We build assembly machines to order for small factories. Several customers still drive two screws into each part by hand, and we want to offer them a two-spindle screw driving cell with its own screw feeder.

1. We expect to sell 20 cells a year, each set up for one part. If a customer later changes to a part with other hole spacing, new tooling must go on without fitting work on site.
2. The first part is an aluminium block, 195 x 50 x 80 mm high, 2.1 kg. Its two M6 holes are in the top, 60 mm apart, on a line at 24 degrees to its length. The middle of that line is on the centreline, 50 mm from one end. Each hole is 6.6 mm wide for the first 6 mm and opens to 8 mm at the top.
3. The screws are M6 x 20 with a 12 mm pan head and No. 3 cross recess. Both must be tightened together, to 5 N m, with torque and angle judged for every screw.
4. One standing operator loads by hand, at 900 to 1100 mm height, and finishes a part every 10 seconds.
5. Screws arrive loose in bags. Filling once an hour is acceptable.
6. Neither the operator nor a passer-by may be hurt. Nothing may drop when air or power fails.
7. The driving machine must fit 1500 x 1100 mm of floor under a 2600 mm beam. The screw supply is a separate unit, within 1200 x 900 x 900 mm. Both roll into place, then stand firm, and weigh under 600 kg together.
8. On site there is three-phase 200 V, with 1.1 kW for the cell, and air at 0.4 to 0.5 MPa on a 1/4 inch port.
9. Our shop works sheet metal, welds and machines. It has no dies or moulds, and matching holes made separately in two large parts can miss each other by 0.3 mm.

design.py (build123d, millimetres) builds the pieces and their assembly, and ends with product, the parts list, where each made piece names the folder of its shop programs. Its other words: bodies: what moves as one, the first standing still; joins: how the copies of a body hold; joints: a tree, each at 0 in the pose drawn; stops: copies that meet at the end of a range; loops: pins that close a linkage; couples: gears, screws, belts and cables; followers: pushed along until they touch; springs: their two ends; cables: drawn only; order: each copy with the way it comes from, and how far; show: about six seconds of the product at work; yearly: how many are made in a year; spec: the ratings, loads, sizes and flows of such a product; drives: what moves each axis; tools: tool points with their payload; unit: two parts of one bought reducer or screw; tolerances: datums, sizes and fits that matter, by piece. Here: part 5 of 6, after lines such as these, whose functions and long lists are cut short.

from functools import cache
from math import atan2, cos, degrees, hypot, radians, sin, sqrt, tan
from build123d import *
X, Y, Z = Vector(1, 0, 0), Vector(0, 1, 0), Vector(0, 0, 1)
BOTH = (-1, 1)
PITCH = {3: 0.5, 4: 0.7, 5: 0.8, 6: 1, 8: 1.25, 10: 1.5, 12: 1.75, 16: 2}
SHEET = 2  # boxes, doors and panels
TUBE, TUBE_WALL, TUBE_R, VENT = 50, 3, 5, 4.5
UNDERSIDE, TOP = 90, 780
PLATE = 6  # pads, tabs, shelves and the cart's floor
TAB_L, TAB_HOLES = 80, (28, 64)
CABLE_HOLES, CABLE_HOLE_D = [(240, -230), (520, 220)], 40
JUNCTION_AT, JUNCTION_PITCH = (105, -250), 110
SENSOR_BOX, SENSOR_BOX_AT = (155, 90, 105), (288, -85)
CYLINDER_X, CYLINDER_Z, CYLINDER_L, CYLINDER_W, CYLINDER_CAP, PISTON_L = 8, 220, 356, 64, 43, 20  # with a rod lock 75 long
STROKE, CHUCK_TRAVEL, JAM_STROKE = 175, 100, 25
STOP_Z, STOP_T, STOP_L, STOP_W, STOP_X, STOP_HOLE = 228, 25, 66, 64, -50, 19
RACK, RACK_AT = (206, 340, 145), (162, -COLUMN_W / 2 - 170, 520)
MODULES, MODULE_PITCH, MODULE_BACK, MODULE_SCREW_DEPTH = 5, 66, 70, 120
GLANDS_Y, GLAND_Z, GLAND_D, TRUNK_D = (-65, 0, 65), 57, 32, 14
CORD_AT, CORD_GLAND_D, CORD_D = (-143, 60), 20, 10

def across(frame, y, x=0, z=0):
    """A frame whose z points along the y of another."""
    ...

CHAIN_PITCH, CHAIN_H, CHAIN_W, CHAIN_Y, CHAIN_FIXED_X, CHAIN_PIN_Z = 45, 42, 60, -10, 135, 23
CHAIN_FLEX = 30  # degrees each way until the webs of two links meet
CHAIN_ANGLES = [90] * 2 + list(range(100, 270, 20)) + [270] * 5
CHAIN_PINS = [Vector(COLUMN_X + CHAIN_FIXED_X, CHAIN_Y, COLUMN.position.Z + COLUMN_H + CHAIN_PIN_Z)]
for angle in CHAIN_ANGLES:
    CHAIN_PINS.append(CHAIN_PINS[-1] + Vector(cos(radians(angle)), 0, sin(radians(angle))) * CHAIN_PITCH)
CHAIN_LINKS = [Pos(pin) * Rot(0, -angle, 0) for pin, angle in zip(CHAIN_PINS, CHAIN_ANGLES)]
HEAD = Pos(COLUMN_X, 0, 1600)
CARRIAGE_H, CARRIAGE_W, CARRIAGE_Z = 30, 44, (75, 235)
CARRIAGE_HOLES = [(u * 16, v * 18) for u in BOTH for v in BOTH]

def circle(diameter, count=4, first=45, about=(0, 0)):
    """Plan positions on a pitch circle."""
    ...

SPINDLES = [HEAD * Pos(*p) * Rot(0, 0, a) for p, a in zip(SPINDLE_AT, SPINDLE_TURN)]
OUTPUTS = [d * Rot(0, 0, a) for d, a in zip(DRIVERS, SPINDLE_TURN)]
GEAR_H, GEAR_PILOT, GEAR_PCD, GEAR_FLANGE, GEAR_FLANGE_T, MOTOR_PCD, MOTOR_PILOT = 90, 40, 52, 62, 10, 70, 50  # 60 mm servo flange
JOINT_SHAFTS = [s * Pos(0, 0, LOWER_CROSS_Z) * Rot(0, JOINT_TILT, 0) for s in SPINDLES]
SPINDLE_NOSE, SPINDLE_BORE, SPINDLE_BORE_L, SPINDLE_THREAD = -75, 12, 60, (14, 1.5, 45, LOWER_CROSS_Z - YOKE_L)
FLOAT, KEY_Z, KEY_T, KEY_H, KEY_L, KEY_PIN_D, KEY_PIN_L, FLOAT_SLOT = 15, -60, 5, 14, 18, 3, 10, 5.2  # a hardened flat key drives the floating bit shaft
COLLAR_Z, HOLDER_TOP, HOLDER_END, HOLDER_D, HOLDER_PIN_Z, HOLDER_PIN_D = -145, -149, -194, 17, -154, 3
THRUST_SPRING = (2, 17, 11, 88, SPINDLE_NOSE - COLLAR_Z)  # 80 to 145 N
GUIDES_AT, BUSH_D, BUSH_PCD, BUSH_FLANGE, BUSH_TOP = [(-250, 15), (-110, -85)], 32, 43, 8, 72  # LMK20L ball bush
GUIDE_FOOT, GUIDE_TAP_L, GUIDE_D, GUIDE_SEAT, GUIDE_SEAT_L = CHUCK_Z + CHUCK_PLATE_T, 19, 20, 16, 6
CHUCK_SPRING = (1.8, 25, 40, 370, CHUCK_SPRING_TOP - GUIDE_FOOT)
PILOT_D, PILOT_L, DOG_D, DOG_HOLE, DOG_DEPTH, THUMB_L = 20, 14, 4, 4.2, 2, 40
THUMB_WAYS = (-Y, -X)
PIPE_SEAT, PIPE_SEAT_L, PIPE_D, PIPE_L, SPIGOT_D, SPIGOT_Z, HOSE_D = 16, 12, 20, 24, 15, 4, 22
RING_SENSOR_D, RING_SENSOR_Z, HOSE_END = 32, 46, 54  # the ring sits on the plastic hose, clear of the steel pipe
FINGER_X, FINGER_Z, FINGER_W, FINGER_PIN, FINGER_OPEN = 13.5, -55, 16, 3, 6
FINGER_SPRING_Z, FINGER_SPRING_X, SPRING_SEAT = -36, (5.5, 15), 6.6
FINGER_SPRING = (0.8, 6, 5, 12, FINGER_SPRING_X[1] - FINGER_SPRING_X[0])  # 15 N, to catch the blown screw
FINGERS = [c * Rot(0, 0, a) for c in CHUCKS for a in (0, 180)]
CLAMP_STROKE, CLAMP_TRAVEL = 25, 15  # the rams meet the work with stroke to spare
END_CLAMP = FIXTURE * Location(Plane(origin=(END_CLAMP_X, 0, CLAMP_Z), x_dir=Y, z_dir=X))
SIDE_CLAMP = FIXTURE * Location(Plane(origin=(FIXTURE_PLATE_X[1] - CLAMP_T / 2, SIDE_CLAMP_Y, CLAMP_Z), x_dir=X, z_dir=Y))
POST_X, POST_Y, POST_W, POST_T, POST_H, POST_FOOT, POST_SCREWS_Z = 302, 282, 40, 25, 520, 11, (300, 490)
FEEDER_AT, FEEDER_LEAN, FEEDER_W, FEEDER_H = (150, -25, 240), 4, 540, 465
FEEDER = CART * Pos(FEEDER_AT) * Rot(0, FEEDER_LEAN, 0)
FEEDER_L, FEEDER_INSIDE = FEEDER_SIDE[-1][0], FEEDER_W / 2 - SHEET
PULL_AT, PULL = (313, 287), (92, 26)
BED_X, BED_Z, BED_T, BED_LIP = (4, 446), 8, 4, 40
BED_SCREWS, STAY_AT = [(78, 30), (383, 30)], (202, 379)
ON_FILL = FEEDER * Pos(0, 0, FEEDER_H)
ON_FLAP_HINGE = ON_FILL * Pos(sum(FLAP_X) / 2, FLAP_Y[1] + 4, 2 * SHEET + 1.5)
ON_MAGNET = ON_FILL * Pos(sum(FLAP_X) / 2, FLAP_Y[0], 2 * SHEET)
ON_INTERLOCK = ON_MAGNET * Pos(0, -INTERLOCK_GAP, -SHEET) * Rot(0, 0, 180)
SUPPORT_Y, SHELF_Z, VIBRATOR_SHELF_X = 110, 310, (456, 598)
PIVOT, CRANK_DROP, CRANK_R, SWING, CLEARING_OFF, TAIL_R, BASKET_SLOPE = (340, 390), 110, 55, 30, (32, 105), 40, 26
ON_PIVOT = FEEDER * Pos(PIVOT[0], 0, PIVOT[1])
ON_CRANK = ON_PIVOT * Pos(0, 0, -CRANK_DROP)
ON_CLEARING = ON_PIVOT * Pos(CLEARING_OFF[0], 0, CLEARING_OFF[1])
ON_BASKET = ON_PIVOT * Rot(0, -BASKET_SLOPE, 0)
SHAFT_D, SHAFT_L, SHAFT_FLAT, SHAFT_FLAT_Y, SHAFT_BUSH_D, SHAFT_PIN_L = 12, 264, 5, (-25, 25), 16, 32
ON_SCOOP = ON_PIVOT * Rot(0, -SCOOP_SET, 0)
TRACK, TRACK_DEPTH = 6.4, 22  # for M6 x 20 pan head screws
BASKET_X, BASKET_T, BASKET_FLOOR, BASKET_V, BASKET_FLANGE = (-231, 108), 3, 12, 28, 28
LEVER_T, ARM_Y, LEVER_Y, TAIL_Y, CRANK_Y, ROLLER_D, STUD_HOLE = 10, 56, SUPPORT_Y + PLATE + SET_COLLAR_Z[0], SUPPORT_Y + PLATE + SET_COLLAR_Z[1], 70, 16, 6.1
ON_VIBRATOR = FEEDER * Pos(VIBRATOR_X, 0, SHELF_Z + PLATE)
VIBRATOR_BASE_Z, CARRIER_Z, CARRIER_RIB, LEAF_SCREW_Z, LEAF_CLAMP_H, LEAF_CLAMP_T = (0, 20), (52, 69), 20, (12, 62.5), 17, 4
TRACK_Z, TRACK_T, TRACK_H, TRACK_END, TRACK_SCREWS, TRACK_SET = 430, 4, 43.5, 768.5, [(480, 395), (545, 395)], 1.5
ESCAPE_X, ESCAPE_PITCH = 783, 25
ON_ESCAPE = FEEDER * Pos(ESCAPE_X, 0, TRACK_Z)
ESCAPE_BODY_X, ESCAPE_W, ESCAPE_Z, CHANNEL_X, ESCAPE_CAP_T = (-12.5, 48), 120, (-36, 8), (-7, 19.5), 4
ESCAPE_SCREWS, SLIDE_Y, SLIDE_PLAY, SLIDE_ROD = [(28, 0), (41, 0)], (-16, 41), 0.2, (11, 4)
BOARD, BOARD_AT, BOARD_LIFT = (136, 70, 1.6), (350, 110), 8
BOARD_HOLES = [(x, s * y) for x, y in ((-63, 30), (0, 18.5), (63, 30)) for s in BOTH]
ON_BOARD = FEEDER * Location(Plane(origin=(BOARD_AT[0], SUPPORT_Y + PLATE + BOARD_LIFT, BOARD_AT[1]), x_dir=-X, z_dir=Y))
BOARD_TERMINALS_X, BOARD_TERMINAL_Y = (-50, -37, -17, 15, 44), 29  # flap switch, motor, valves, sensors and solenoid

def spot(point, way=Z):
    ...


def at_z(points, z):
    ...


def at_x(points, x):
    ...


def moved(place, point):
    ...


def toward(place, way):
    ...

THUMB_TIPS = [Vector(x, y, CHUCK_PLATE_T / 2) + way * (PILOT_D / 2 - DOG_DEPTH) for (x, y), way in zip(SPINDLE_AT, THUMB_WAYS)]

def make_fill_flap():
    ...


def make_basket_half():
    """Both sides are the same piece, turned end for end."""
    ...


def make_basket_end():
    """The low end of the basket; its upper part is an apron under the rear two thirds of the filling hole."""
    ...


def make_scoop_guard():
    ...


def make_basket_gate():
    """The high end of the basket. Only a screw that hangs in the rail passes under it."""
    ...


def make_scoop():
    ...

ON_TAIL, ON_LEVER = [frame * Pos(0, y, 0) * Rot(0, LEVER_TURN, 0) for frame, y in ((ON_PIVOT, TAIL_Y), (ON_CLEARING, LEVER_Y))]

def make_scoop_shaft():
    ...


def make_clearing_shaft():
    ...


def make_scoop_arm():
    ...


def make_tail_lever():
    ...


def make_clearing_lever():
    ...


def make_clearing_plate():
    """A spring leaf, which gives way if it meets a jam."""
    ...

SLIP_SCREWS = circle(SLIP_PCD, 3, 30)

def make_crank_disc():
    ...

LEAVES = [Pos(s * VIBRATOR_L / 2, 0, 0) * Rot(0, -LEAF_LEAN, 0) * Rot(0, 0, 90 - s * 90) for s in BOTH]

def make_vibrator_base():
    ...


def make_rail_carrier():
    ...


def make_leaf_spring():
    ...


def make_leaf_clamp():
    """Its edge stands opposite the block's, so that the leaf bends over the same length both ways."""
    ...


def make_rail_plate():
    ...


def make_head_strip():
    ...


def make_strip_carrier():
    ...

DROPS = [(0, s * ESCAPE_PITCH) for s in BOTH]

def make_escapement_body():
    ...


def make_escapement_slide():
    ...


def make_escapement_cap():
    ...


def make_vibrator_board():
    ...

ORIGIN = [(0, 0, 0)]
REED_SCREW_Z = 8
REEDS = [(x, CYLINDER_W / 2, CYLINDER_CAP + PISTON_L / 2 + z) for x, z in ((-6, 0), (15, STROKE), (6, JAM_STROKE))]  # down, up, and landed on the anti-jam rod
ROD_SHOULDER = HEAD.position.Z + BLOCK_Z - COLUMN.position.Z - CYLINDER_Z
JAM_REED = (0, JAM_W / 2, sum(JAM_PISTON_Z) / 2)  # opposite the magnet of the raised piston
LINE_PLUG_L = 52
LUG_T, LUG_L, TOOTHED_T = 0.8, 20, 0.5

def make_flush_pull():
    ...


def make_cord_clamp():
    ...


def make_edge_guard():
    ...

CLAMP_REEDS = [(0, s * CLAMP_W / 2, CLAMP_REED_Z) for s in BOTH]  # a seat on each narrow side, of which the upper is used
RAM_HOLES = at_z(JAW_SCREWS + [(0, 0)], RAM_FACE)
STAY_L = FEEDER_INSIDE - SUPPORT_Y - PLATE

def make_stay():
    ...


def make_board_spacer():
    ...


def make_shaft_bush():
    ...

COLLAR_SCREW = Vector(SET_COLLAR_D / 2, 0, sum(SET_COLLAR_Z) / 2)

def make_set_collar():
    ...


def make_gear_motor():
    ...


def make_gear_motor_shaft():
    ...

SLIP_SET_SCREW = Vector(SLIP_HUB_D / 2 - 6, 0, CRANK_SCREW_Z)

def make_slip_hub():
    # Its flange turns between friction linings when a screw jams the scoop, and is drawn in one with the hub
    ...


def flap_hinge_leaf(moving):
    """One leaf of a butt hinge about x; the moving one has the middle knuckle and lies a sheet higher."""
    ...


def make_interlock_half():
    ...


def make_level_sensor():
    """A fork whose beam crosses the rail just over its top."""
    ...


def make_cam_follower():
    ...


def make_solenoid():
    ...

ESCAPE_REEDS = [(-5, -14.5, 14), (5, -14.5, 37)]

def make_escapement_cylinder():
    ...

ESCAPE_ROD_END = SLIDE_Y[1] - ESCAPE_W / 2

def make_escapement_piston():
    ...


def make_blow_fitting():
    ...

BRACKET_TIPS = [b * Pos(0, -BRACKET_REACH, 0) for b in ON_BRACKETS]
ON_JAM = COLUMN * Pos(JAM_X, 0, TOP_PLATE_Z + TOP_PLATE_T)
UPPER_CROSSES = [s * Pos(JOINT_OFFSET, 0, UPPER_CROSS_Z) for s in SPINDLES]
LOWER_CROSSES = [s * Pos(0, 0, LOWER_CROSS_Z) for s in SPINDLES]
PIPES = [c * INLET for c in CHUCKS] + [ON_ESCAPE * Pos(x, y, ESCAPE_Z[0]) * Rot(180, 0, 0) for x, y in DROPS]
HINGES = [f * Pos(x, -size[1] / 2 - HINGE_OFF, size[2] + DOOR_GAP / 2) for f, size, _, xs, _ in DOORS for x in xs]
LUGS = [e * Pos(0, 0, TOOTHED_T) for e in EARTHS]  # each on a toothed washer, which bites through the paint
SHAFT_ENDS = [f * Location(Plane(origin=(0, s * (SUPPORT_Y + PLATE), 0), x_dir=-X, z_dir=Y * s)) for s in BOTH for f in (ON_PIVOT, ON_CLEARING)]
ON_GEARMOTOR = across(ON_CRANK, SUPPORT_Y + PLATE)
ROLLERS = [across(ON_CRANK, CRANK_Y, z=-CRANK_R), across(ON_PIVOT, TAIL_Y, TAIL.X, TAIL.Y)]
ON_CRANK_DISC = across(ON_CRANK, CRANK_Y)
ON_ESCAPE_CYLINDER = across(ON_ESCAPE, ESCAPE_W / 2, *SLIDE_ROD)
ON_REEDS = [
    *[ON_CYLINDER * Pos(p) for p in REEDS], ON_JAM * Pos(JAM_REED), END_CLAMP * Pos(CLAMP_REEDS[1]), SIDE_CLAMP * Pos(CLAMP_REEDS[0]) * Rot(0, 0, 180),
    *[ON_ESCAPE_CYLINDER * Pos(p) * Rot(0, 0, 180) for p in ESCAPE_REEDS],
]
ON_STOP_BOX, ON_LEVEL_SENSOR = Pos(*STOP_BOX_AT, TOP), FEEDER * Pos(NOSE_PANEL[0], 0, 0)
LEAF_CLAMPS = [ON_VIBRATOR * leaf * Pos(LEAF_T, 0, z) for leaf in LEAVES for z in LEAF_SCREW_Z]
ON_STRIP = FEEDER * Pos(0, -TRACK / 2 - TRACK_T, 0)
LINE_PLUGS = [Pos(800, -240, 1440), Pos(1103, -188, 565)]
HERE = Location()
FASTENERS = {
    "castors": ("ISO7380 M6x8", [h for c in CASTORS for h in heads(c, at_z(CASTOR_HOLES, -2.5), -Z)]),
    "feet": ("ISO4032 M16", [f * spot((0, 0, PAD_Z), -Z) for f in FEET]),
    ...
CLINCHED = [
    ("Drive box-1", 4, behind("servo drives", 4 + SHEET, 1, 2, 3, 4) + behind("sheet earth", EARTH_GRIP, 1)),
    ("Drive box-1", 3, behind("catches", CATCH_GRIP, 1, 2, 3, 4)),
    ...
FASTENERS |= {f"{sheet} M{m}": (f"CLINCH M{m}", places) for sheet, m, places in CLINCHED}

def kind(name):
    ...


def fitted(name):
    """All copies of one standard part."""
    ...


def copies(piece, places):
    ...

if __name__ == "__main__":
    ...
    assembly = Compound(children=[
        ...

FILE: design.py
        ON_FILL * make_fill_flap(),  # Fill flap-1
        ON_FLAP_HINGE * flap_hinge_leaf(False),  # Flap hinge fixed leaf-1
        ON_FLAP_HINGE * flap_hinge_leaf(True),  # Flap hinge moving leaf-1
        ON_INTERLOCK * make_interlock_half(),  # Flap switch-1
        ON_MAGNET * make_interlock_half(),  # Flap magnet-1
        ON_LEVEL_SENSOR * make_level_sensor(),  # Level sensor-1
        *copies(make_stay(), [FEEDER * spot((STAY_AT[0], s * (SUPPORT_Y + PLATE), STAY_AT[1]), Y * s) for s in BOTH]),  # Stay
        *copies(make_flush_pull(), [across(FEEDER * Pos(PULL_AT[0], 0, PULL_AT[1]) * Rot(0, 0, a), -FEEDER_W / 2) for a in (0, 180)]),  # Flush pull
        FEEDER * Pos(0, 0, BED_Z + BED_T) * make_cord_clamp(),  # Cord clamp-1
        across(FEEDER, -FEEDER_W / 2 - 3, FEEDER_L - 29, 309) * make_edge_guard(),  # Edge guard-1
        *copies(make_basket_half(), [ON_BASKET * Pos(sum(BASKET_X) / 2, 0, 0) * Rot(0, 0, a) for a in (0, 180)]),  # Basket half
        ON_BASKET * make_basket_end(),  # Basket end-1
        ON_BASKET * make_scoop_guard(),  # Scoop guard-1
        ON_PIVOT * make_basket_gate(),  # Basket gate-1
        *copies(make_shaft_bush(), SHAFT_ENDS),  # Shaft bush
        *copies(make_set_collar(), SHAFT_ENDS[:3]),  # Set collar
        across(ON_PIVOT, 0) * make_scoop_shaft(),  # Scoop shaft-1
        ON_SCOOP * make_scoop(),  # Scoop-1
        ON_PIVOT * Pos(0, ARM_Y, 0) * make_scoop_arm(),  # Scoop arm-1
        ON_TAIL * make_tail_lever(),  # Tail lever-1
        across(ON_CLEARING, 0) * make_clearing_shaft(),  # Clearing shaft-1
        ON_LEVER * make_clearing_lever(),  # Clearing lever-1
        ON_CLEARING * Pos(SHAFT_FLAT, 0, 0) * make_clearing_plate(),  # Clearing plate-1
        ON_GEARMOTOR * make_gear_motor(),  # Gear motor-1
        ON_GEARMOTOR * make_gear_motor_shaft(),  # Gear motor shaft-1
        ON_CRANK_DISC * make_slip_hub(),  # Slip hub-1
        ON_CRANK_DISC * make_crank_disc(),  # Crank disc-1
        *copies(make_cam_follower(), ROLLERS),  # Cam follower
        ON_VIBRATOR * make_vibrator_base(),  # Vibrator base-1
        ON_VIBRATOR * Pos(0, 0, VIBRATOR_BASE_Z[1]) * make_solenoid(),  # Solenoid-1
        *copies(make_leaf_spring(), [ON_VIBRATOR * leaf for leaf in LEAVES]),  # Leaf spring
        *copies(make_leaf_clamp(), LEAF_CLAMPS),  # Leaf clamp
        ON_VIBRATOR * make_rail_carrier(),  # Rail carrier-1
        *copies(make_rail_plate(), [FEEDER * Pos(0, s * (TRACK + TRACK_T) / 2, 0) for s in BOTH]),  # Rail plate
        ON_STRIP * make_strip_carrier(),  # Strip carrier-1
        ON_STRIP * make_head_strip(),  # Head strip-1
        ON_ESCAPE * make_escapement_body(),  # Escapement body-1
        ON_ESCAPE * Pos(0, 0, SLIDE_PLAY / 2) * make_escapement_slide(),  # Escapement slide-1
        ON_ESCAPE * Pos(0, 0, ESCAPE_Z[1]) * make_escapement_cap(),  # Escapement cap-1
        ON_ESCAPE_CYLINDER * make_escapement_cylinder(),  # Escapement cylinder-1
        ON_ESCAPE_CYLINDER * make_escapement_piston(),  # Escapement piston-1
        *copies(make_blow_fitting(), [ON_ESCAPE * Pos(x, y, ESCAPE_Z[1] + ESCAPE_CAP_T) for x, y in DROPS]),  # Blow fitting
        ON_BOARD * make_vibrator_board(),  # Vibrator board-1
        *copies(make_board_spacer(), [ON_BOARD * Pos(x, y, -BOARD_LIFT) for x, y in BOARD_HOLES]),  # Board spacer
        *fitted("ISO4762 M3x16"),  # Cap screw M3x16
        *fitted("ISO4762 M3x60"),  # Cap screw M3x60
        *fitted("ISO4762 M4x10"),  # Cap screw M4x10
        *fitted("ISO4762 M4x12"),  # Cap screw M4x12
        *fitted("ISO4762 M4x16"),  # Cap screw M4x16
        *fitted("ISO4762 M4x20"),  # Cap screw M4x20
        *fitted("ISO4762 M4x25"),  # Cap screw M4x25
        *fitted("ISO4762 M5x16"),  # Cap screw M5x16
        *fitted("ISO4762 M5x20"),  # Cap screw M5x20
        *fitted("ISO4762 M5x30"),  # Cap screw M5x30
        *fitted("ISO4762 M5x35"),  # Cap screw M5x35
        *fitted("ISO4762 M5x50"),  # Cap screw M5x50
        *fitted("ISO4762 M5x60"),  # Cap screw M5x60
        *fitted("ISO4762 M6x12"),  # Cap screw M6x12
        *fitted("ISO4762 M6x16"),  # Cap screw M6x16
        *fitted("ISO4762 M6x20"),  # Cap screw M6x20
        *fitted("ISO4762 M6x25"),  # Cap screw M6x25
        *fitted("ISO4762 M6x30"),  # Cap screw M6x30
        *fitted("ISO4762 M6x35"),  # Cap screw M6x35
        *fitted("ISO4762 M6x70"),  # Cap screw M6x70
        *fitted("ISO4762 M6x120"),  # Cap screw M6x120
        *fitted("ISO4762 M8x20"),  # Cap screw M8x20
        *fitted("ISO4762 M8x25"),  # Cap screw M8x25
        *fitted("ISO4762 M8x35"),  # Cap screw M8x35
        *fitted("ISO4762 M8x70"),  # Cap screw M8x70
        *fitted("ISO4762 M8x75"),  # Cap screw M8x75
        *fitted("ISO4762 M10x60"),  # Cap screw M10x60
        *fitted("ISO4762 M12x45"),  # Cap screw M12x45
        *fitted("ISO7380 M3x8"),  # Button screw M3x8
        *fitted("ISO7380 M3x10"),  # Button screw M3x10
        *fitted("ISO7380 M4x6"),  # Button screw M4x6
        *fitted("ISO7380 M4x8"),  # Button screw M4x8
        *fitted("ISO7380 M4x30"),  # Button screw M4x30
        *fitted("ISO7380 M5x10"),  # Button screw M5x10
        *fitted("ISO7380 M5x12"),  # Button screw M5x12
        *fitted("ISO7380 M5x16"),  # Button screw M5x16
        *fitted("ISO7380 M6x8"),  # Button screw M6x8
        *fitted("ISO4026 M4x5"),  # Set screw M4x5
        *fitted("ISO4026 M4x8"),  # Set screw M4x8
        *fitted("ISO4026 M5x8"),  # Set screw M5x8
        *fitted("ISO4026 M6x8"),  # Set screw M6x8
        *fitted("ISO4026 M6x10"),  # Set screw M6x10
        *fitted("ISO4032 M5"),  # Nut M5
        *fitted("ISO4032 M6"),  # Nut M6
        *fitted("ISO4032 M10"),  # Nut M10
        *fitted("ISO4032 M16"),  # Nut M16
        *fitted("ISO4035 M10"),  # Thin nut M10
        *fitted("ISO4035 M12"),  # Thin nut M12
        *fitted("ISO4035 M14x1.5"),  # Thin nut M14x1.5
        *fitted("ISO4035 M16"),  # Thin nut M16
        *fitted("ISO10511 M4"),  # Lock nut M4
        *fitted("CLINCH M3"),  # Clinch nut M3
        *fitted("CLINCH M4"),  # Clinch nut M4
        *fitted("ISO7093 M12"),  # Washer M12
        *fitted("ISO7092 M20"),  # Washer M20
        *fitted("ISO2338 6x28"),  # Dowel pin 6x28
        *fitted("ISO2338 8x30"),  # Dowel pin 8x30
        *fitted("ISO2338 8x60"),  # Dowel pin 8x60
        *fitted("ISO2338 10x40"),  # Dowel pin 10x40
        *fitted("ISO2338 12x50"),  # Dowel pin 12x50
        *fitted("ISO8752 3x10"),  # Spring pin 3x10
        *fitted("ISO8752 3x16"),  # Spring pin 3x16
        *fitted("ISO8752 4x24"),  # Spring pin 4x24
        *fitted("ISO8752 4x32"),  # Spring pin 4x32
        *fitted("THUMB M6x40"),  # Thumb screw M6x40
        *fitted("KNURLED 3x24"),  # Knurled pin 3x24
        *fitted("ROD M10x250"),  # Threaded rod M10x250
        *fitted("ROD M16x190"),  # Threaded rod M16x190
        *fitted("WOOD 4x40"),  # Wood screw 4x40
    ])


# ---- The product

GREEN, FEEDER_GREEN, DARK_GREEN = "#a3cb8a paint", "#8fb3a6 paint", "#26332e paint"
PALE, GREY, BLUE = "#c8cbd3 paint", "#5b6581 paint", "#0f56b4 paint"
S235, DC01, ALU, C45, CRMO, O1 = "mild steel S235", "steel DC01", "aluminium 6061-T6", "steel C45", "alloy steel 42CrMo4", "tool steel O1"
STAINLESS, SPRING, FREE = "stainless steel 304", "spring steel", "free-cutting steel 11SMnPb30"
ZINC, BLACK, BRIGHT = "zinc steel", "blackened steel", "aluminium"

MADE = [
    (S235, GREEN, "Table leg, Table long rail, Table cross rail, Table plate, Castor pad, Mounting tab, Cabinet shelf, Cart leg, Cart long rail, Cart cross rail, Leg cap, Cart floor, Riser, Base plate, Column foot, Pedestal, Console leg"),
    (DC01, GREEN, "Catch tray, Console"),
    (S235, PALE, "Column tube, Column cap, Guide bar, Side bracket"),
    (DC01, PALE, "Head cover, Cover side"),
    (DC01, GREY, "Drive box, Box rim, Box door"),
    (DC01, BLUE, "Rack, Cabinet, Cabinet rim, Cabinet door"),
    (DC01, FEEDER_GREEN, "Feeder near side, Feeder far side, Rear panel, Nose panel, Feeder lid, Lid end, Fill deck, Fill flap"),
    (DC01, DARK_GREEN, "Lower panel"),
    (S235, FEEDER_GREEN, "Feeder bed, Near support, Far support, Vibrator shelf, Outrigger"),
    (ALU, PALE, "Box rail, Gear housing"),
    (ALU, BRIGHT, "Head plate, Spindle plate, Driver plate, Head rib, Chuck plate, Bearing housing, Bearing cap, Cover spacer, Stop bracket, Fixture plate, Nest, Clamp stand, Jaw pad, Side guard, Guard post, Sensor post, Head strip, Strip carrier"),
    (ALU, "#1b1d26 paint", "Top plate, Clamp upright, Name plate"),
    (C45, BLACK, "Drive block, Jam fork, Scoop arm, Tail lever, Clearing lever, Leaf clamp, Vibrator base, Rail carrier, Crank disc, Scoop shaft, Clearing shaft"),
    (C45, "nickel", "Chuck body, Pusher, Scoop, Scoop guard, Escapement body, Escapement cap"),
    ("wear steel 450 HB", BLACK, "Rail plate"),
    (CRMO, BLACK, "Output shaft, Joint shaft, Spindle, Bit shaft, Escapement slide"),
    (O1, "steel", "Chuck finger, Float key"),
    ("hardened shaft steel", "steel", "Guide rod"),
    (FREE, BLACK, "Inner spacer, Outer spacer"),
    (STAINLESS, "stainless steel", "Cart cover, Basket half, Basket end, Basket gate, Feed pipe"),
    (SPRING, BLACK, "Thrust spring, Chuck spring, Finger spring, Leaf spring, Clearing plate"),
    ("mahogany", "mahogany", "Step end, Step side"),
    ("plywood", "mahogany", "Step deck"),
    ("rubber", "#3f5d94 rubber", "Step mat"),
    ("foam", "black rubber", "Box gasket, Cabinet gasket"),
    ("FR4", "green", "Vibrator board"),
]


def thread(male, d, points, way, length, pitch=None):
    return [{"male": male, "d": d, "pitch": pitch or PITCH[d], "from": list(Vector(p)), "to": list(Vector(p) + way * length)} for p in points]


def reed_threads(points, way=-Y):
    return thread(False, 3, [(x, y, z + REED_SCREW_Z) for x, y, z in points], way, 5.5)


def unit(name, *parts):
    """The pieces of a bought unit: (piece, finish, grams, threads)."""
    return {piece: {"bought": name, "finish": finish, "grams": grams, **({"threads": threads[0]} if threads else {})} for piece, finish, grams, *threads in parts}


TAB_POINTS = [(x, 0, TUBE / 2) for x in TAB_HOLES]
PIECES = {
    **{name: {"folder": name.lower().replace(" ", "_"), "material": material, "finish": finish} for material, finish, names in MADE for name in names.split(", ")},
    **{kind(name): {"bought": name} for name, _ in FASTENERS.values()},
    "Spring pin 3x10": {"bought": "spring pin ISO 8752, 3 x 10", "finish": BLACK, "grams": 0.4},
    "Spring pin 3x16": {"bought": "spring pin ISO 8752, 3 x 16", "finish": BLACK, "grams": 0.6},
    "Spring pin 4x24": {"bought": "spring pin ISO 8752, 4 x 24", "finish": BLACK, "grams": 1.5},
    "Spring pin 4x32": {"bought": "spring pin ISO 8752, 4 x 32", "finish": BLACK, "grams": 2},
    "Washer M12": {"bought": "large washer ISO 7093, 13 x 37 x 3", "finish": ZINC, "grams": 22},
    "Washer M20": {"bought": "small washer ISO 7092, 21 x 34 x 3", "finish": ZINC, "grams": 13},
    **unit("knurled thumb screw M6 x 40 with dog point", ("Thumb screw M6x40", BLACK, 34, thread(True, 6, ORIGIN, -Z, THUMB_L - 3))),
    "Knurled pin 3x24": {"bought": "hinge pin with one knurled end, 3 x 24", "finish": "steel", "grams": 1.3},
    "Bearing inner ring": {"bought": "BEARING 6902"},
    "Bearing outer ring": {"bought": "BEARING 6902"},
    **unit("set collar DIN 705 A 12", ("Set collar", ZINC, 24, thread(False, 6, [COLLAR_SCREW], -X, 5))),
    **unit("swivel castor 75, 150 kg", ("Castor fork", ZINC, 220), ("Castor wheel", "#d8d2c2 plastic", 90)),
    **unit("levelling foot M16 x 80", ("Levelling foot", ZINC, 340, thread(True, 16, [(0, 0, 105)], -Z, 78))),
    **unit("profile rail guide 20 x 460 with two sealed ball carriages", ("Guide rail", "steel", 1020), ("Guide carriage", "steel", 300, thread(False, 5, at_x(CARRIAGE_HOLES, -CARRIAGE_H), X, 9))),
    **unit("air cylinder 50 x 175 with cushions, rod lock and flow valves", ("Head cylinder", BRIGHT, 2900, reed_threads(REEDS)), ("Head piston", "chrome", 780, thread(True, 16, [(0, 0, ROD_SHOULDER + 38)], -Z, 34))),
    **unit("reed switch 24 V", ("Reed switch", "black plastic", 3)),
    **unit("air cylinder 50 x 25 with cushions and flow valves", ("Jam cylinder", "#e4e6ea paint", 950, reed_threads([JAM_REED])), ("Jam piston", "chrome", 210, thread(False, 10, [(0, 0, -5)], Z, 18))),
    **unit("guided air cylinder 32 x 25", ("Clamp cylinder", BRIGHT, 950, reed_threads(CLAMP_REEDS[:1], Y) + reed_threads(CLAMP_REEDS[1:])), ("Clamp ram", "nickel", 750, thread(False, 8, RAM_HOLES, -Z, 18))),
    **unit("compact air cylinder 16 x 25", ("Escapement cylinder", BRIGHT, 90, reed_threads(ESCAPE_REEDS, Y)), ("Escapement piston", "chrome", 15, thread(True, 4, [(0, 0, ESCAPE_ROD_END - 8)], Z, 8))),
    **unit("AC servo motor 200 V 400 W, 1.27 N m, 3000 rpm, with encoder and 7 mm pinion shaft", ("Motor stator", "#161a24 paint", 1750), ("Motor rotor", "steel", 620), ("Motor encoder", "#161a24 plastic", 160), ("Motor plug", "white plastic", 15)),
    **unit("planetary gear set 5:1, 50 across", ("Ring gear", "steel", 170), ("Planet carrier", "steel", 190), ("Sun gear", "steel", 7)),
    **unit("universal joint DIN 808, 12 x 24", ("Joint yoke", BLACK, 60), ("Joint cross", "steel", 12)),
    **unit("lip seal 15 x 24 x 5 NBR", ("Lip seal", "black rubber", 3)),
    **unit("cross-recess bit No. 3, E 6.3 x 200", ("Bit", "steel", 45)),
    **unit("quick-change bit holder, 3/8 inch square to 1/4 inch hexagon", ("Bit holder", BLACK, 48)),
    **unit("flanged ball bush LMK20L", ("Ball bush", "steel", 250)),
    **unit("ring proximity sensor for 22 mm plastic hose, 24 V", ("Passage sensor", "#d9d4c8 plastic", 15)),
    **unit("inductive sensor 6.5 x 45, flush, 24 V", ("Part sensor", "stainless steel", 10)),
    **unit("fork light barrier 30, 24 V", ("Level sensor", "#2b2b2b paint", 45)),
    **unit("coded magnetic safety switch, 24 V 2 A", ("Flap switch", "#30363c plastic", 30), ("Flap magnet", "#30363c plastic", 25)),
    **unit("weld-on butt hinge 40 x 75", ("Flap hinge fixed leaf", "steel", 30), ("Flap hinge moving leaf", "steel", 20)),
    **unit("in-line plug and socket, 6 poles", ("Line plug", "white plastic", 15)),
    **unit("soft feed hose 13 x 22", ("Hose end", "#0c82d4 rubber", 6)),
    **unit("worm-drive hose clip 16 to 25", ("Hose clip", ZINC, 16)),
    **unit("energy chain 42 x 60, pitch 45, R130, with a cable clamp in each end bracket", ("Chain link", "#1d2230 plastic", 32), ("Chain fixed end", ZINC, 120), ("Chain moving end", ZINC, 240)),
    **unit("signal tower 24 V 6 W, red, amber and green", ("Tower pole", BRIGHT, 110, thread(True, 12, [(0, 0, -14)], Z, 12)), ("Tower base", "#ddd3b6 plastic", 180), ("Green lamp", "#089a7c plastic", 60), ("Amber lamp", "#e07c14 plastic", 60), ("Red lamp", "#c4204a plastic", 60), ("Tower ring", "white plastic", 15)),
    **unit("hose clamp 24 on an M12 stud", ("Hose clamp", ZINC, 60, thread(True, 12, [(0, 0, -14)], Z, 12))),
    **unit("manifold of three 5/2 solenoid valves with a sandwich regulator, 24 V 1 W", ("Valve block", "#dcdcd6 paint", 520), ("Valve coil", "black plastic", 45)),
    **unit("filter regulator Rc1/4 with gauge and dump valve", ("Regulator body", "#b9b4a8 paint", 520, thread(False, 6, TAB_POINTS, -Y, 12)), ("Regulator knob", "black plastic", 30), ("Regulator bowl", "#a9a59a plastic", 90)),
    **unit("control box with a two-contact start button, 24 V", ("Start box", "#cfc9c2 paint", 380, thread(False, 6, [(x, PLATE, z) for x, _, z in TAB_POINTS], Y, 12)), ("Start knob", "black plastic", 20)),
    **unit("pendant box with stop button, 24 V", ("Pendant box", "#343a34 paint", 400), ("Pendant knob", "#c0281e plastic", 20)),
    **unit("control box with emergency stop button, 24 V", ("Stop box", "#cfc9c2 paint", 180), ("Stop knob", "#c0281e plastic", 20)),
    **unit("terminal box 155 x 90 x 105", ("Sensor box", "#c4b9ac paint", 900, thread(False, 5, [(s * JUNCTION_PITCH / 2, 0, 0) for s in BOTH], -Z, 12))),
    **unit("junction box 100 x 160 x 200 with terminals", ("Junction box", "#c4b9ac paint", 1700, thread(False, 5, [(0, s * JUNCTION_PITCH / 2, 0) for s in BOTH], -Z, 12))),
    **unit("fastening monitor module 24 V 5 W", ("Module", "#1673d6 paint", 650, thread(False, 4, [(SHEET - RACK[0] / 2, 0, MODULE_SCREW_DEPTH)], X, 8)), ("Module terminal", "white plastic", 15)),
    **unit("servo drive 200 V 400 W, 8.5 A peak", ("Servo drive", "#3a3d44 plastic", 1000)),
    **unit("cable gland M32 for cable of 11 to 21", ("Gland", "#8c8e94 plastic", 60, thread(True, GLAND_D, [(0, 0, -12)], Z, 12, 1.5))),
    **unit("lock nut M32 x 1.5", ("Gland nut", "#8c8e94 plastic", 8, thread(False, GLAND_D, ORIGIN, Z, 6, 1.5))),
    **unit("rubber grommet 56", ("Grommet", "black rubber", 25)),
    **unit("rubber grommet 25 for 2 mm sheet", ("Port grommet", "black rubber", 2)),
    **unit("rubber grommet 10 for 2 mm sheet", ("Deck grommet", "black rubber", 1)),
    **unit("rubber grommet 25 for 6 mm plate", ("Column grommet", "black rubber", 3)),
    **unit("rubber grommet 40 for 10 mm plate", ("Table grommet", "black rubber", 6)),
    **unit("oblong rubber grommet 30 x 46 for 6 mm plate", ("Cap grommet", "black rubber", 5)),
    **unit("cable gland M20 with strain relief", ("Cord gland", "#8c8e94 plastic", 14, thread(True, CORD_GLAND_D, [(0, 0, -10)], Z, 10, 1.5))),
    **unit("lock nut M20 x 1.5", ("Cord gland nut", "#8c8e94 plastic", 3, thread(False, CORD_GLAND_D, ORIGIN, Z, 6, 1.5))),
    **unit("toothed lock washer M4, DIN 6798", ("Toothed washer", ZINC, 0.2)),
    **unit("weld-on lift-off hinge 10 x 60", ("Hinge pin half", "steel", 35), ("Hinge eye half", "steel", 28)),
    **unit("lockable spring door catch", ("Catch body", "chrome", 25), ("Catch keeper", "chrome", 14)),
    **unit("lockable cabinet latch", ("Latch hook", "chrome", 20), ("Latch case", "chrome", 60)),
    **unit("ring terminal M4 for 2.5 mm2", ("Earth lug", "tin", 2)),
    **unit("DIN rail 35 x 7.5 x 400", ("DIN rail", ZINC, 140)),
    **unit("circuit breaker, 3 poles, 200 V 15 A", ("Breaker", "#e2e2dc plastic", 380)),
    **unit("contactor, 4 poles, 200 V 18 A, coil 24 V", ("Contactor", "#44474d plastic", 420)),
    **unit("safety relay, two channels, 24 V", ("Safety relay", "#e3c21a plastic", 300)),
    **unit("light curtain safety relay with automatic reset, 24 V", ("Guard relay", "#e3c21a plastic", 170)),
    **unit("two-hand control relay, ISO 13851 type IIIC, 24 V", ("Two-hand relay", "#e3c21a plastic", 170)),
    **unit("power supply 200 V to 24 V 6.3 A", ("Power supply", BRIGHT, 850)),
    **unit("PLC 24 V, 24 inputs, 16 outputs", ("PLC", "#d5d0c0 plastic", 650)),
    **unit("terminal block, 20 ways with earth", ("Terminal block", "#8c8e94 plastic", 220)),
    **unit("touch display 5 inch, 24 V 7 W", ("Display", "#24272c plastic", 450)),
    **unit("emergency stop button 22, two contacts", ("Stop button", "#c0281e plastic", 60, thread(True, 22, ORIGIN, Z, 14, 1))),
    **unit("lock ring M22 x 1", ("Button nut", "black plastic", 4, thread(False, 22, ORIGIN, Z, 6, 1))),
    **unit("safety area sensor 220, 24 V", ("Area sensor", BRIGHT, 260, thread(False, 5, [(0, POST_T / 2, z) for z in POST_SCREWS_Z], Y, 12)), ("Sensor window", "#1b1d2a plastic", 10)),
    **unit("swivel foot M10 x 125", ("Foot stem", ZINC, 80, thread(True, 10, [(0, 0, 125)], -Z, 112)), ("Foot pad", ZINC, 110)),
    **unit("hexagon spacer stud M4 x 152", ("Stay", ZINC, 66, thread(True, 4, ORIGIN, -Z, 5.5) + thread(False, 4, [(0, 0, STAY_L)], -Z, 10))),
    **unit("snap-in flush pull 92 x 26", ("Flush pull", "black plastic", 15)),
    **unit("nylon strain relief saddle for 10 mm cord", ("Cord clamp", "black plastic", 6)),
    **unit("self-adhesive edge guard 58 x 25", ("Edge guard", "#30363c plastic", 5)),
    **unit("flanged sintered bronze bush 12 x 16 x 10", ("Shaft bush", "bronze", 9)),
    **unit("gear motor 24 V 25 W, 20 rpm, 8 N m", ("Gear motor", "#3a3d44 paint", 1700), ("Gear motor shaft", "steel", 180)),
    **unit("friction slip hub 45, bore 12, set to 8 N m", ("Slip hub", BLACK, 260, thread(False, 5, at_z(SLIP_SCREWS, LEVER_T), Z, 10) + thread(False, 6, [SLIP_SET_SCREW], -X, SLIP_SET_SCREW.X - SHAFT_D / 2))),
    **unit("cam follower CF6", ("Cam follower", "steel", 19, thread(True, 6, [(0, 0, 8)], Z, 8))),
    **unit("vibrator solenoid 24 V 12 W", ("Solenoid", "#2b2b2b paint", 320)),
    **unit("push-in fitting M5 for 4 mm tube", ("Blow fitting", "nickel", 6, thread(True, 5, ORIGIN, -Z, 3.5))),
    **unit("customer's part with two M6 holes, 195 x 50 x 80", ("Workpiece", BRIGHT, 2100)),
    **unit("nylon spacer 6 x 3.2 x 8", ("Board spacer", "white plastic", 1)),
}
for name in ("Lip seal", "Grommet", "Port grommet", "Column grommet", "Table grommet", "Cap grommet", "Deck grommet"):
    PIECES[name]["material"] = "rubber NBR"
PIECES["Hose end"]["material"] = "TPU"
PIECES["Workpiece"]["prop"] = True
PIECES["Clearing plate"]["flexible"] = True
PIECES["Castor pad"]["threads"] = thread(False, 16, [(TUBE / 2, TUBE / 2, -PLATE / 2)], Z, PLATE)
PIECES["Chuck plate"]["threads"] = [t for tip, way in zip(THUMB_TIPS, THUMB_WAYS) for t in thread(False, 6, [tip + way * DOG_DEPTH], way, 27)]
PIECES["Stop bracket"]["threads"] = thread(False, 16, [(STOP_X, 0, 0)], Z, STOP_T)
PIECES["Spindle"]["threads"] = thread(True, SPINDLE_THREAD[0], [(0, 0, SPINDLE_THREAD[2])], Z, SPINDLE_THREAD[3] - SPINDLE_THREAD[2], SPINDLE_THREAD[1])


def n(names, *numbers):
    """Names of copies; the first copy if no numbers are given."""
    return [f"{name}-{k}" for name in names.split(", ") for k in numbers or (1,)]


def upto(count, first=1):
    return range(first, count + 1)


def held(key, *which):
    """Names of the standard parts of one set, or of some of them."""
    name, places = FASTENERS[key]
    keys = list(FASTENERS)
    before = sum(len(FASTENERS[k][1]) for k in keys[: keys.index(key)] if FASTENERS[k][0] == name)
    return [f"{kind(name)}-{before + k}" for k in which or upto(len(places))]


def all_held(keys):
    return [name for key in keys.split(", ") for name in held(key)]


PAIR = (1, 2)
LINKS = upto(len(CHAIN_LINKS))
BODIES = {
    "frame": n("Table plate"),
    "head": n("Head plate, Spindle plate, Driver plate, Head rib, Drive block, Jam fork, Head piston, Chain moving end")
    + n("Ball bush, Gear housing, Lip seal, Ring gear, Motor stator, Motor encoder, Bearing housing, Bearing cap", *PAIR)
    + n("Guide carriage, Motor plug, Outer spacer", *upto(4))
    + n("Bearing outer ring", *upto(8)) + n("Earth lug, Toothed washer", 5) + held("plate earth", 1)
    + all_held("piston, chain head, carriages, drive block, fork, decks, deck dowels, carriage pins, rib, ball bushes, spring seats, housings, gear housings, motors, ring gears"),
    "jam rod": n("Jam piston") + all_held("jam rod, jam lock, jam stop"),
    "chuck slide": n("Chuck plate") + n("Guide rod, Chuck spring, Chuck body, Feed pipe, Passage sensor, Hose end, Hose clip", *PAIR) + n("Finger spring", *upto(4)) + all_held("guide rods, home washers, home nuts, chucks, fingers") + held("feed pipes", *PAIR),
    **{f"finger {k}": n("Chuck finger", k) for k in upto(4)},
    **{f"link {k}": n("Chain link", k) for k in LINKS},
    "end ram": n("Clamp ram, Pusher"),
    "side ram": n("Clamp ram", 2) + n("Jaw pad") + held("pad"),
    "box door": n("Box door") + n("Hinge eye half, Catch keeper", *PAIR) + held("keepers", *upto(4)) + n("Earth lug, Toothed washer", 3) + held("sheet earth", 3) + all_held("Box door-1 M3, Box door-1 M4"),
    "cabinet door": n("Cabinet door") + n("Hinge eye half", 3, 4) + n("Latch case") + held("keepers", 5, 6) + n("Earth lug, Toothed washer", 4) + held("sheet earth", 4) + all_held("Cabinet door-1 M3, Cabinet door-1 M4"),
    "fill flap": n("Fill flap, Flap hinge moving leaf, Flap magnet") + held("interlock", 3, 4) + held("Fill flap-1 M4"),
    "crank": n("Gear motor shaft, Slip hub, Crank disc, Cam follower") + all_held("crank, crank disc") + held("cam followers", 1),
    "scoop": n("Scoop shaft, Scoop, Scoop arm, Tail lever") + n("Cam follower", 2) + n("Set collar", 1, 3) + held("collars", 1, 3) + held("cam followers", 2) + held("shaft pins", 1, 2, 3),
    "clearer": n("Clearing shaft, Clearing lever, Clearing plate") + n("Set collar", 2) + held("collars", 2) + held("shaft pins", 4) + held("clearing plate"),
    "escapement slide": n("Escapement slide, Escapement piston"),
}

for k in PAIR:
    BODIES |= {
        f"rotor {k}": n("Motor rotor, Sun gear", k),
        f"output {k}": n("Output shaft, Planet carrier", k) + n("Bearing inner ring", 2 * k + 3, 2 * k + 4) + n("Inner spacer", k + 2) + n("Joint yoke", 4 * k) + held("yokes", 4 * k),
        f"upper cross {k}": n("Joint cross", k + 2),
        f"joint shaft {k}": n("Joint shaft", k) + n("Joint yoke", 4 * k - 2, 4 * k - 1) + held("yokes", 4 * k - 2, 4 * k - 1),
        f"lower cross {k}": n("Joint cross", k),
        f"spindle {k}": n("Spindle, Thrust spring", k) + n("Bearing inner ring", 2 * k - 1, 2 * k) + n("Inner spacer", k, k + 4) + n("Joint yoke", 4 * k - 3) + held("yokes", 4 * k - 3) + held("spindles", k),
        f"bit {k}": n("Bit shaft, Float key, Bit holder, Bit", k) + held("floats", k) + held("holders", k),
    }


def joined(how, these, those):
    """Each of these to the one of those at its place in the list, or to the only one."""
    return [[a, b, how] for a, b in zip(these, those * len(these) if len(those) == 1 else those)]


def welded_frame(name, cross_rails, first_pad):
    legs = n(f"{name} leg", *upto(4))
    joins = joined("weld", n("Castor pad", *range(first_pad, first_pad + 4)), legs)
    for k in range(4):
        joins += joined("weld", legs[k % 2 * 2 : k % 2 * 2 + 2], n(f"{name} long rail", k + 1))
    for k, end in enumerate(cross_rails):
        joins += joined("weld", legs[end::2], n(f"{name} cross rail", k + 1))
    return joins


JOINS = [
    # MIG welds, made before painting
    *welded_frame("Table", (0, 1, 0, 1), 1),
    *welded_frame("Cart", (0, 1, 1), 5),
    *joined("weld", n("Table long rail", 3, 4), n("Table cross rail", 5)),
    *joined("weld", n("Table long rail, Table cross rail", 3, 4), n("Table plate")),
    *joined("weld", n("Mounting tab", 1, 3) + n("Cabinet shelf"), n("Table cross rail", 3, 4, 2)),
    *joined("weld", n("Mounting tab", 2), n("Table long rail", 4)),
    *joined("weld", n("Leg cap", *upto(4)), n("Cart leg", *upto(4))),
    *joined("weld", n("Cart long rail", *PAIR), n("Cart floor")),
    *joined("weld", n("Column foot, Column cap") + n("Guide bar", *PAIR), n("Column tube")),
    *joined("weld", n("Near support, Far support"), n("Feeder bed")),
    *joined("weld", n("Near support, Far support, Outrigger"), n("Vibrator shelf")),
    # Spot welds
    *joined("weld", n("Cover side, Flap hinge fixed leaf, Flap hinge moving leaf"), n("Head cover, Fill deck, Fill flap")),
    # TIG welds on sheet
    *joined("weld", n("Basket half", *PAIR), n("Basket end")),
    *joined("weld", n("Basket half", *PAIR), n("Basket gate")),
    *joined("weld", n("Lid end, Box rim, Cabinet rim"), n("Feeder lid, Drive box, Cabinet")),
    *joined("weld", n("Hinge pin half", *upto(4)), n("Drive box", 1, 1) + n("Cabinet", 1, 1)),
    *joined("weld", n("Hinge eye half", *upto(4)), n("Box door", 1, 1) + n("Cabinet door", 1, 1)),
    *[join for sheet, m, _ in CLINCHED for join in joined("press", held(f"{sheet} M{m}"), [sheet])],
    *joined("press", held("column dowels"), n("Base plate")),
    *joined("press", held("base dowels"), n("Base plate")),
    *joined("press", held("pedestal dowels"), n("Pedestal", 1, 4, 1, 4)),
    *joined("press", held("deck dowels"), n("Spindle plate", 1, 1) + n("Driver plate", 1, 1)),
    *joined("press", held("carriage pins"), n("Head plate")),
    *joined("press", held("nest pins"), n("Nest")),
    *joined("press", held("nest dowels"), n("Fixture plate")),
    *joined("press", held("yokes"), n("Joint yoke", *upto(8))),
    *joined("press", held("floats"), n("Bit shaft", *PAIR)),
    *joined("press", held("shaft pins"), n("Scoop shaft", 1, 1, 1) + n("Clearing shaft")),
    *joined("press", held("holders"), n("Bit holder", *PAIR)),
    *joined("snap", n("Bit", *PAIR), n("Bit holder", *PAIR)),
    *joined("press", held("fingers"), n("Chuck body", 1, 1, 2, 2)),
    *joined("press", n("Hose end", *upto(4)), n("Feed pipe", *upto(4))),
    *joined("clamp", n("Hose clip", *upto(4)), n("Hose end", *upto(4))),
    *joined("press", n("Passage sensor", *upto(4)), n("Hose end", *upto(4))),
    *joined("press", n("Lip seal", *PAIR), n("Gear housing", *PAIR)),
    *joined("press", n("Bearing inner ring", *upto(8, 5)), n("Output shaft", 1, 1, 2, 2)),
    *joined("glue", n("Sun gear", *PAIR), n("Motor rotor", *PAIR)),
    *joined("press", n("Shaft bush", *upto(4)), n("Near support", 1, 1) + n("Far support", 1, 1)),
    *joined("snap", n("Flush pull", *PAIR) + n("Display, Grommet, Cap grommet, Deck grommet"), n("Feeder near side, Feeder far side, Console, Cabinet, Column cap, Fill deck")),
    *joined("snap", n("Port grommet", 1, 2, 3) + n("Column grommet, Table grommet", *PAIR), n("Drive box", 1, 1) + n("Rack") + n("Column tube, Table plate", 1, 1)),
    *joined("snap", n("Breaker, Contactor, Safety relay, Guard relay, Two-hand relay, Power supply, PLC, Terminal block"), n("DIN rail", 1, 1, 1, 1, 1, 1, 2, 2)),
    *joined("glue", n("Name plate, Step mat, Edge guard, Box gasket, Cabinet gasket"), n("Column tube, Step deck, Feeder near side, Box rim, Cabinet rim")),
    *joined("rests", n("Step end", *PAIR), n("Table long rail", *PAIR)),
    *joined("rests", n("Pendant box, Workpiece, Catch tray"), n("Step mat, Nest, Cart floor")),
    *joined("rests", n("Cart cover", 1, 1), n("Cart long rail", 3, 4)),
    *joined("rests", n("Foot pad", *upto(4)), n("Cart floor")),
]


def joint(name, how, on, moves, place, axis, span=None, **more):
    return {"name": name, "type": how, "on": on, "moves": moves, "at": list(place.position), "axis": list(toward(place, axis)), **({"range": span} if span else {}), **more}


def pin(first, second, place, axis, **more):
    return {"between": [first, second], "at": list(place.position), "axis": list(toward(place, axis)), **more}


CHAIN_BENDS = [b - a for a, b in zip(CHAIN_ANGLES[:1] + CHAIN_ANGLES, CHAIN_ANGLES)]
JOINTS = [
    joint("head", "slide", "frame", "head", HEAD * Pos(CYLINDER_X, 0, 0), Z, [-STROKE, 0], after={"anti-jam": -JAM_STROKE}),
    joint("anti-jam", "slide", "frame", "jam rod", ON_JAM, Z, [-JAM_STROKE, 0]),
    joint("chucks", "slide", "head", "chuck slide", HEAD * Pos(*GUIDES_AT[0]), Z, [0, STROKE - CHUCK_TRAVEL]),
    *[joint(f"finger {k}", "hinge", "chuck slide", f"finger {k}", f * Pos(FINGER_X, 0, FINGER_Z), -Y, [0, FINGER_OPEN], holds_by="load") for k, f in enumerate(FINGERS, 1)],
    *[joint(f"chain {k}", "hinge", f"link {k - 1}" if k > 1 else "frame", f"link {k}", p, -Y, [-CHAIN_FLEX - bend, CHAIN_FLEX - bend]) for k, p, bend in zip(LINKS, CHAIN_LINKS, CHAIN_BENDS)],
    joint("end clamp", "slide", "frame", "end ram", END_CLAMP, Z, [0, CLAMP_TRAVEL]),
    joint("side clamp", "slide", "frame", "side ram", SIDE_CLAMP, Z, [0, CLAMP_TRAVEL]),
    joint("box door", "hinge", "frame", "box door", HINGES[0], X, [0, 180], holds_by=n("Catch body, Catch keeper")),
    joint("cabinet door", "hinge", "frame", "cabinet door", HINGES[2], X, [0, 180], holds_by=n("Latch hook, Latch case")),
    joint("fill flap", "hinge", "frame", "fill flap", ON_FLAP_HINGE, -X, [0, 175], holds_by="hand"),
    joint("crank", "hinge", "frame", "crank", ON_CRANK, Y),
    joint("scoop", "hinge", "frame", "scoop", ON_PIVOT, Y, [-SWING - 1, SWING + 1]),
    joint("clearer", "hinge", "frame", "clearer", ON_CLEARING, Y, [-16, 16]),
    joint("escapement", "slide", "frame", "escapement slide", ON_ESCAPE_CYLINDER, -Z, [0, ESCAPE_PITCH]),
]
LOOPS = [
    pin(f"link {len(CHAIN_LINKS)}", "head", Pos(CHAIN_PINS[-1]), Y),
    pin("scoop", "crank", ROLLERS[0], Z, type="slot", along=list(toward(FEEDER, Z))),
    pin("clearer", "scoop", ROLLERS[1], Z, type="slot", along=list(toward(FEEDER, Vector(CLEARING_OFF[0], 0, CLEARING_OFF[1]).normalized()))),
]
for k, (output, high, mid, low, spindle) in enumerate(zip(OUTPUTS, UPPER_CROSSES, JOINT_SHAFTS, LOWER_CROSSES, SPINDLES), 1):
    JOINTS += [
        joint(f"driver {k}", "hinge", "head", f"output {k}", output, -Z),
        joint(f"rotor {k}", "hinge", "head", f"rotor {k}", output * Pos(0, 0, GEAR_H), -Z),
        joint(f"upper cross {k}", "hinge", f"output {k}", f"upper cross {k}", high, X, [-5, 5]),
        joint(f"joint shaft {k}", "hinge", f"upper cross {k}", f"joint shaft {k}", high, Y, [-9, 1]),
        joint(f"lower cross {k}", "hinge", f"joint shaft {k}", f"lower cross {k}", low, Y, [-1, 9]),
        joint(f"spindle {k}", "hinge", "head", f"spindle {k}", spindle, -Z),
        joint(f"float {k}", "slide", f"spindle {k}", f"bit {k}", spindle * Pos(0, 0, KEY_Z), Z, [0, FLOAT], holds_by="load"),
    ]
    LOOPS += [pin(f"lower cross {k}", f"spindle {k}", low * Pos(s * 9, 0, 0), X) for s in BOTH]

STOPS = [
    *[{"joint": name, "at": at, "between": pair} for name, span, pair in (
        ("head", (-STROKE, 0), n("Head piston, Head cylinder")),
        ("anti-jam", (-JAM_STROKE, 0), n("Jam piston, Jam cylinder")),
        ("end clamp", (0,), n("Clamp ram, Clamp cylinder")),
        ("end clamp", (CLAMP_TRAVEL,), n("Pusher, Workpiece")),
        ("side clamp", (0,), n("Clamp ram, Clamp cylinder", 2)),
        ("side clamp", (CLAMP_TRAVEL,), n("Jaw pad, Workpiece")),
        ("escapement", (0, ESCAPE_PITCH), n("Escapement piston, Escapement cylinder")),
        *[(f"float {k}", (0, FLOAT), n("Float key, Spindle", k)) for k in PAIR],
    ) for at in span],
    {"joint": "chucks", "at": 0, "between": held("home washers", 1) + n("Ball bush")},
    *[{"joint": f"finger {k}", "at": 0, "between": n("Chuck finger", k) + n("Chuck body", (k + 1) // 2)} for k in upto(4)],
]


def spring(copy, first, second, place, length):
    return {"copy": copy, "from": [first, list(place.position)], "to": [second, list(moved(place, (0, 0, length)))]}


SPRINGS = [
    *[spring(f"Thrust spring-{k}", f"bit {k}", f"spindle {k}", s * Pos(0, 0, COLLAR_Z), THRUST_SPRING[4]) for k, s in enumerate(SPINDLES, 1)],
    *[spring(f"Chuck spring-{k}", "chuck slide", "head", HEAD * Pos(*p, GUIDE_FOOT), CHUCK_SPRING[4]) for k, p in enumerate(GUIDES_AT, 1)],
    *[spring(f"Finger spring-{k}", "chuck slide", f"finger {k}", f * spot((FINGER_SPRING_X[0], 0, FINGER_SPRING_Z), X), FINGER_SPRING[4]) for k, f in enumerate(FINGERS, 1)],
]

# A driver gives 1.27 N m x 5 x 0.95 at 600 rpm. The scoop asks up to 4.6 N m of the crank, whose slip hub passes no more than 8.
DRIVES = [
    {"joint": "head", "by": n("Head cylinder, Head piston"), "rated": 785, "peak": 980, "speed": 200, "brake": True},
    {"joint": "anti-jam", "by": n("Jam cylinder, Jam piston"), "rated": 660, "peak": 820, "speed": 100},
    *[{"joint": f"driver {k}", "by": n("Motor stator, Motor rotor", k), "rated": 6, "peak": 18, "speed": 3600} for k in PAIR],
    *[{"joint": name, "by": n("Clamp cylinder, Clamp ram", k), "rated": 320, "peak": 400, "speed": 100} for k, name in zip(PAIR, ("end clamp", "side clamp"))],
    {"joint": "crank", "by": n("Gear motor, Gear motor shaft"), "rated": 8, "peak": 8, "speed": 120},
    {"joint": "escapement", "by": n("Escapement cylinder, Escapement piston"), "rated": 69, "peak": 86, "speed": 200},
]


def via(point, way=None, body="frame", frame=HERE):
    """A point of a cable's way; without a direction the cable runs smoothly through it."""
    return (body, moved(frame, point), way and toward(frame, Vector(way).normalized()))


def cable(d, finish, *points):
    points, through = [p if isinstance(p[0], str) else via(p) for p in points], []
    for before, (body, at, way), after in zip(points[:1] + points, points, points[1:] + points[-1:]):
        into, out = at - before[1], after[1] - at
        way = way or (into * out.length**2 + out * into.length**2 if into.length and out.length else into + out)
        through.append([body, [round(c, 1) for c in at], [round(c, 3) for c in way.normalized()]])
    return {"d": d, "finish": finish, "through": through}


def in_feeder(*points):
    """Points in the feeder's frame: x, y, z, and a direction if the cable is held there."""
    return [via(p[:3], *p[3:], frame=FEEDER) for p in points]


HOSE, LEAD, GREY_LEAD, AIR, EARTH, STRAP = "#0c82d4 plastic", "black rubber", "#787d84 rubber", "#1b1b1f plastic", "#7fae2a plastic", "#b9c95a plastic"
CLAMP_EYE = (0, 0, 23)


def from_chuck(k):
    return via((0, 0, HOSE_END), Z, "chuck slide", PIPES[k])


def to_feeder(k, y):
    """Over the table's edge and across to the escapement."""
    return [(300, y - 17, 965), (215, y - 5, 960), (82, y, 900), (-25, y, 795), (-62, y, 520), (-110, y + 25, 290), (-240, y + 125, 205), (-410, y + 275, 300), via((0, 0, HOSE_END), -Z, frame=PIPES[k])]


FEED_HOSES = [
    cable(HOSE_D, HOSE, from_chuck(1), via((394, -165, 1348), -Y, "chuck slide"), via((406, -285, 1305), body="chuck slide"), (442, -381, 1165), (515, -460, 1055), (630, -495, 1008), (740, -494, 1050), (820, -494, 1150), (854, -496, 1280), (840, -482, 1420), (765, -415, 1540),
          via((680, -285, 1594), Y), via(CLAMP_EYE, X, frame=BRACKET_TIPS[1]), (850, -218, 1548), (890, -235, 1430), (890, -255, 1260), (851, -305, 1075), (794, -375, 880), (745, -412, 740), (670, -440, 510), (622, -455, 335),
          (618, -445, 200), (673, -400, 65), (740, -270, 18), (760, 0, 12), (740, 300, 14), (750, 440, 130), (830, 440, 750), (850, 425, 1300), (817, 428, 1541), (855, 341, 1615), (910, 262, 1576), (934, 256, 1397),
          (950, 240, 1200), (990, 160, 1010), (1055, 10, 840), (1105, -125, 725), (1122, -233, 625), (1035, -385, 480), (894, -452, 462), (750, -496, 528), (612, -473, 653), (491, -400, 821), (381, -282, 939), *to_feeder(2, -205)),
    cable(HOSE_D, HOSE, from_chuck(0), via((449, 42, 1348), Y, "chuck slide"), via((453, 155, 1334), body="chuck slide"), (486, 284, 1376), (560, 290, 1510), (655, 222, 1588), via(CLAMP_EYE, -X, frame=BRACKET_TIPS[2]), (846, 212, 1589), (909, 234, 1491),
          (925, 232, 1300), (965, 160, 1080), (1025, 0, 920), (1060, -150, 850), (1017, -348, 815), (894, -450, 750), (787, -500, 728), (642, -455, 775), (500, -352, 885), (395, -250, 975), *[(x, y + 8, z + 22) for x, y, z in to_feeder(3, -190)[:4]], *to_feeder(3, -178)[4:]),
]


def from_cabinet(k):
    """From the terminal block out through the grommet."""
    x, z = circle(29, 6, 0, (1082, 202))[k]
    return [via((1024, 90 - 20 * k, 272.5), -Z), via((x, -75, z), -Y), via((x, -100, z), -Y)]


def through_chain(y, inward=0):
    return [via((CHAIN_PITCH / 2, y - CHAIN_Y, inward), X, f"link {k}", link) for k, link in zip(LINKS, CHAIN_LINKS)]


def to_motor(k, y, *points):
    """From a servo drive through the column and the energy chain."""
    drive, port = (-50, 30)[k], (-26, 6)[k] + (y - (-20, 0)[k])
    return [via((865, drive + port - (-26, 6)[k] - 8, 1905), Z), via((815, port, 2000), -X), via((790, port, 2000), -X), via((760, y, 2035), Z), via((760, y, 2100), Z), *through_chain(y),
            *[via(p[:3], *p[3:], body="head") for p in ((501, y, 1975, -Z), (471, y, 1945, -X), *points)]]


def jumper(start, end, d=6):
    """A lead in the cabinet between two terminals, each (y, z, the way it leaves)."""
    (y0, z0, way0), (y1, z1, way1) = start, end
    bow = [(1030, (y0 + y1) / 2, max(z0, z1) + min(abs(y1 - y0) / 2.5, 50))] if way0 == way1 else []
    return cable(d, LEAD, via((1024, y0, z0), Z * way0), *bow, via((1024, y1, z1), Z * -way1))


def up_to_box(k, gland, x, y):
    """Up the table's end and behind the column, to a gland of the drive box."""
    return [*from_cabinet(k), (x + 25, -190, 205 + 5 * k), (x, y - 30, 330), (x - 8, y, 600), (x - 10, y + 40, 790), (900, y + 150, 895), (850, 30 + gland / 4, 1020), (822, 20 + gland / 4, 1200), via((862, gland, 1385), Z), via((862, gland, 1500), Z)]


def down_table(hole, dx, dy, *points):
    """Down through a hole of the table plate."""
    x, y = CABLE_HOLES[hole]
    return [via((x + dx, y + dy, TOP + 5), -Z), via((x + dx, y + dy, TOP - 20), -Z), *points]


def into_junction(y, z):
    return via((JUNCTION_AT[0] + 50, y, z), -X)


def reed_lead(k, way=-1):
    return via((0, 3, 13 * way), Z * way, frame=ON_REEDS[k - 1])


def sensor_lead(hole, k, *points):
    """From a sensor down through the table, and into the side of the sensor box that faces the hole."""
    s, (x, y) = 2 * hole - 1, SENSOR_BOX_AT
    port, (dx, dy) = (x - 30 + 20 * k, y + s * SENSOR_BOX[1] / 2, 700), circle(7, 4, 0, (-2, -7 * hole))[k]
    return cable(3, LEAD, *points, *down_table(hole, dx, dy, *[(430 + 5 * k, 110, 680)] * hole, via(port, Y * -s)))


def lug(k, way=1, body="frame"):
    return via((LUG_L, 0, 2.5), X * way, body, LUGS[k - 1])


def line_plug(k, end, way):
    return via((0, 0, end * LINE_PLUG_L / 2), Z * way, frame=LINE_PLUGS[k - 1])


def from_board(terminal, along=0):
    return via((BOARD_TERMINALS_X[terminal] + along, BOARD_TERMINAL_Y + 5, 7), Y, frame=ON_BOARD)


def to_nose(k):
    """A sensor's lead from the board, over the lower panel and under the nose."""
    return [from_board(3, -5 * k), *in_feeder((410, 170 + 4 * k, 180), (432, 170 + 4 * k, 280), (520, 150, 300 + 4 * k), (580, 140 + 4 * k, 215))]


COIL = [(560 + (r := 165 - 14 * (k // 6 % 3)) * cos(radians(60 * k + 90)), -130 + r * sin(radians(60 * k + 90)), 218 + 1.1 * k) for k in range(1, 34)]
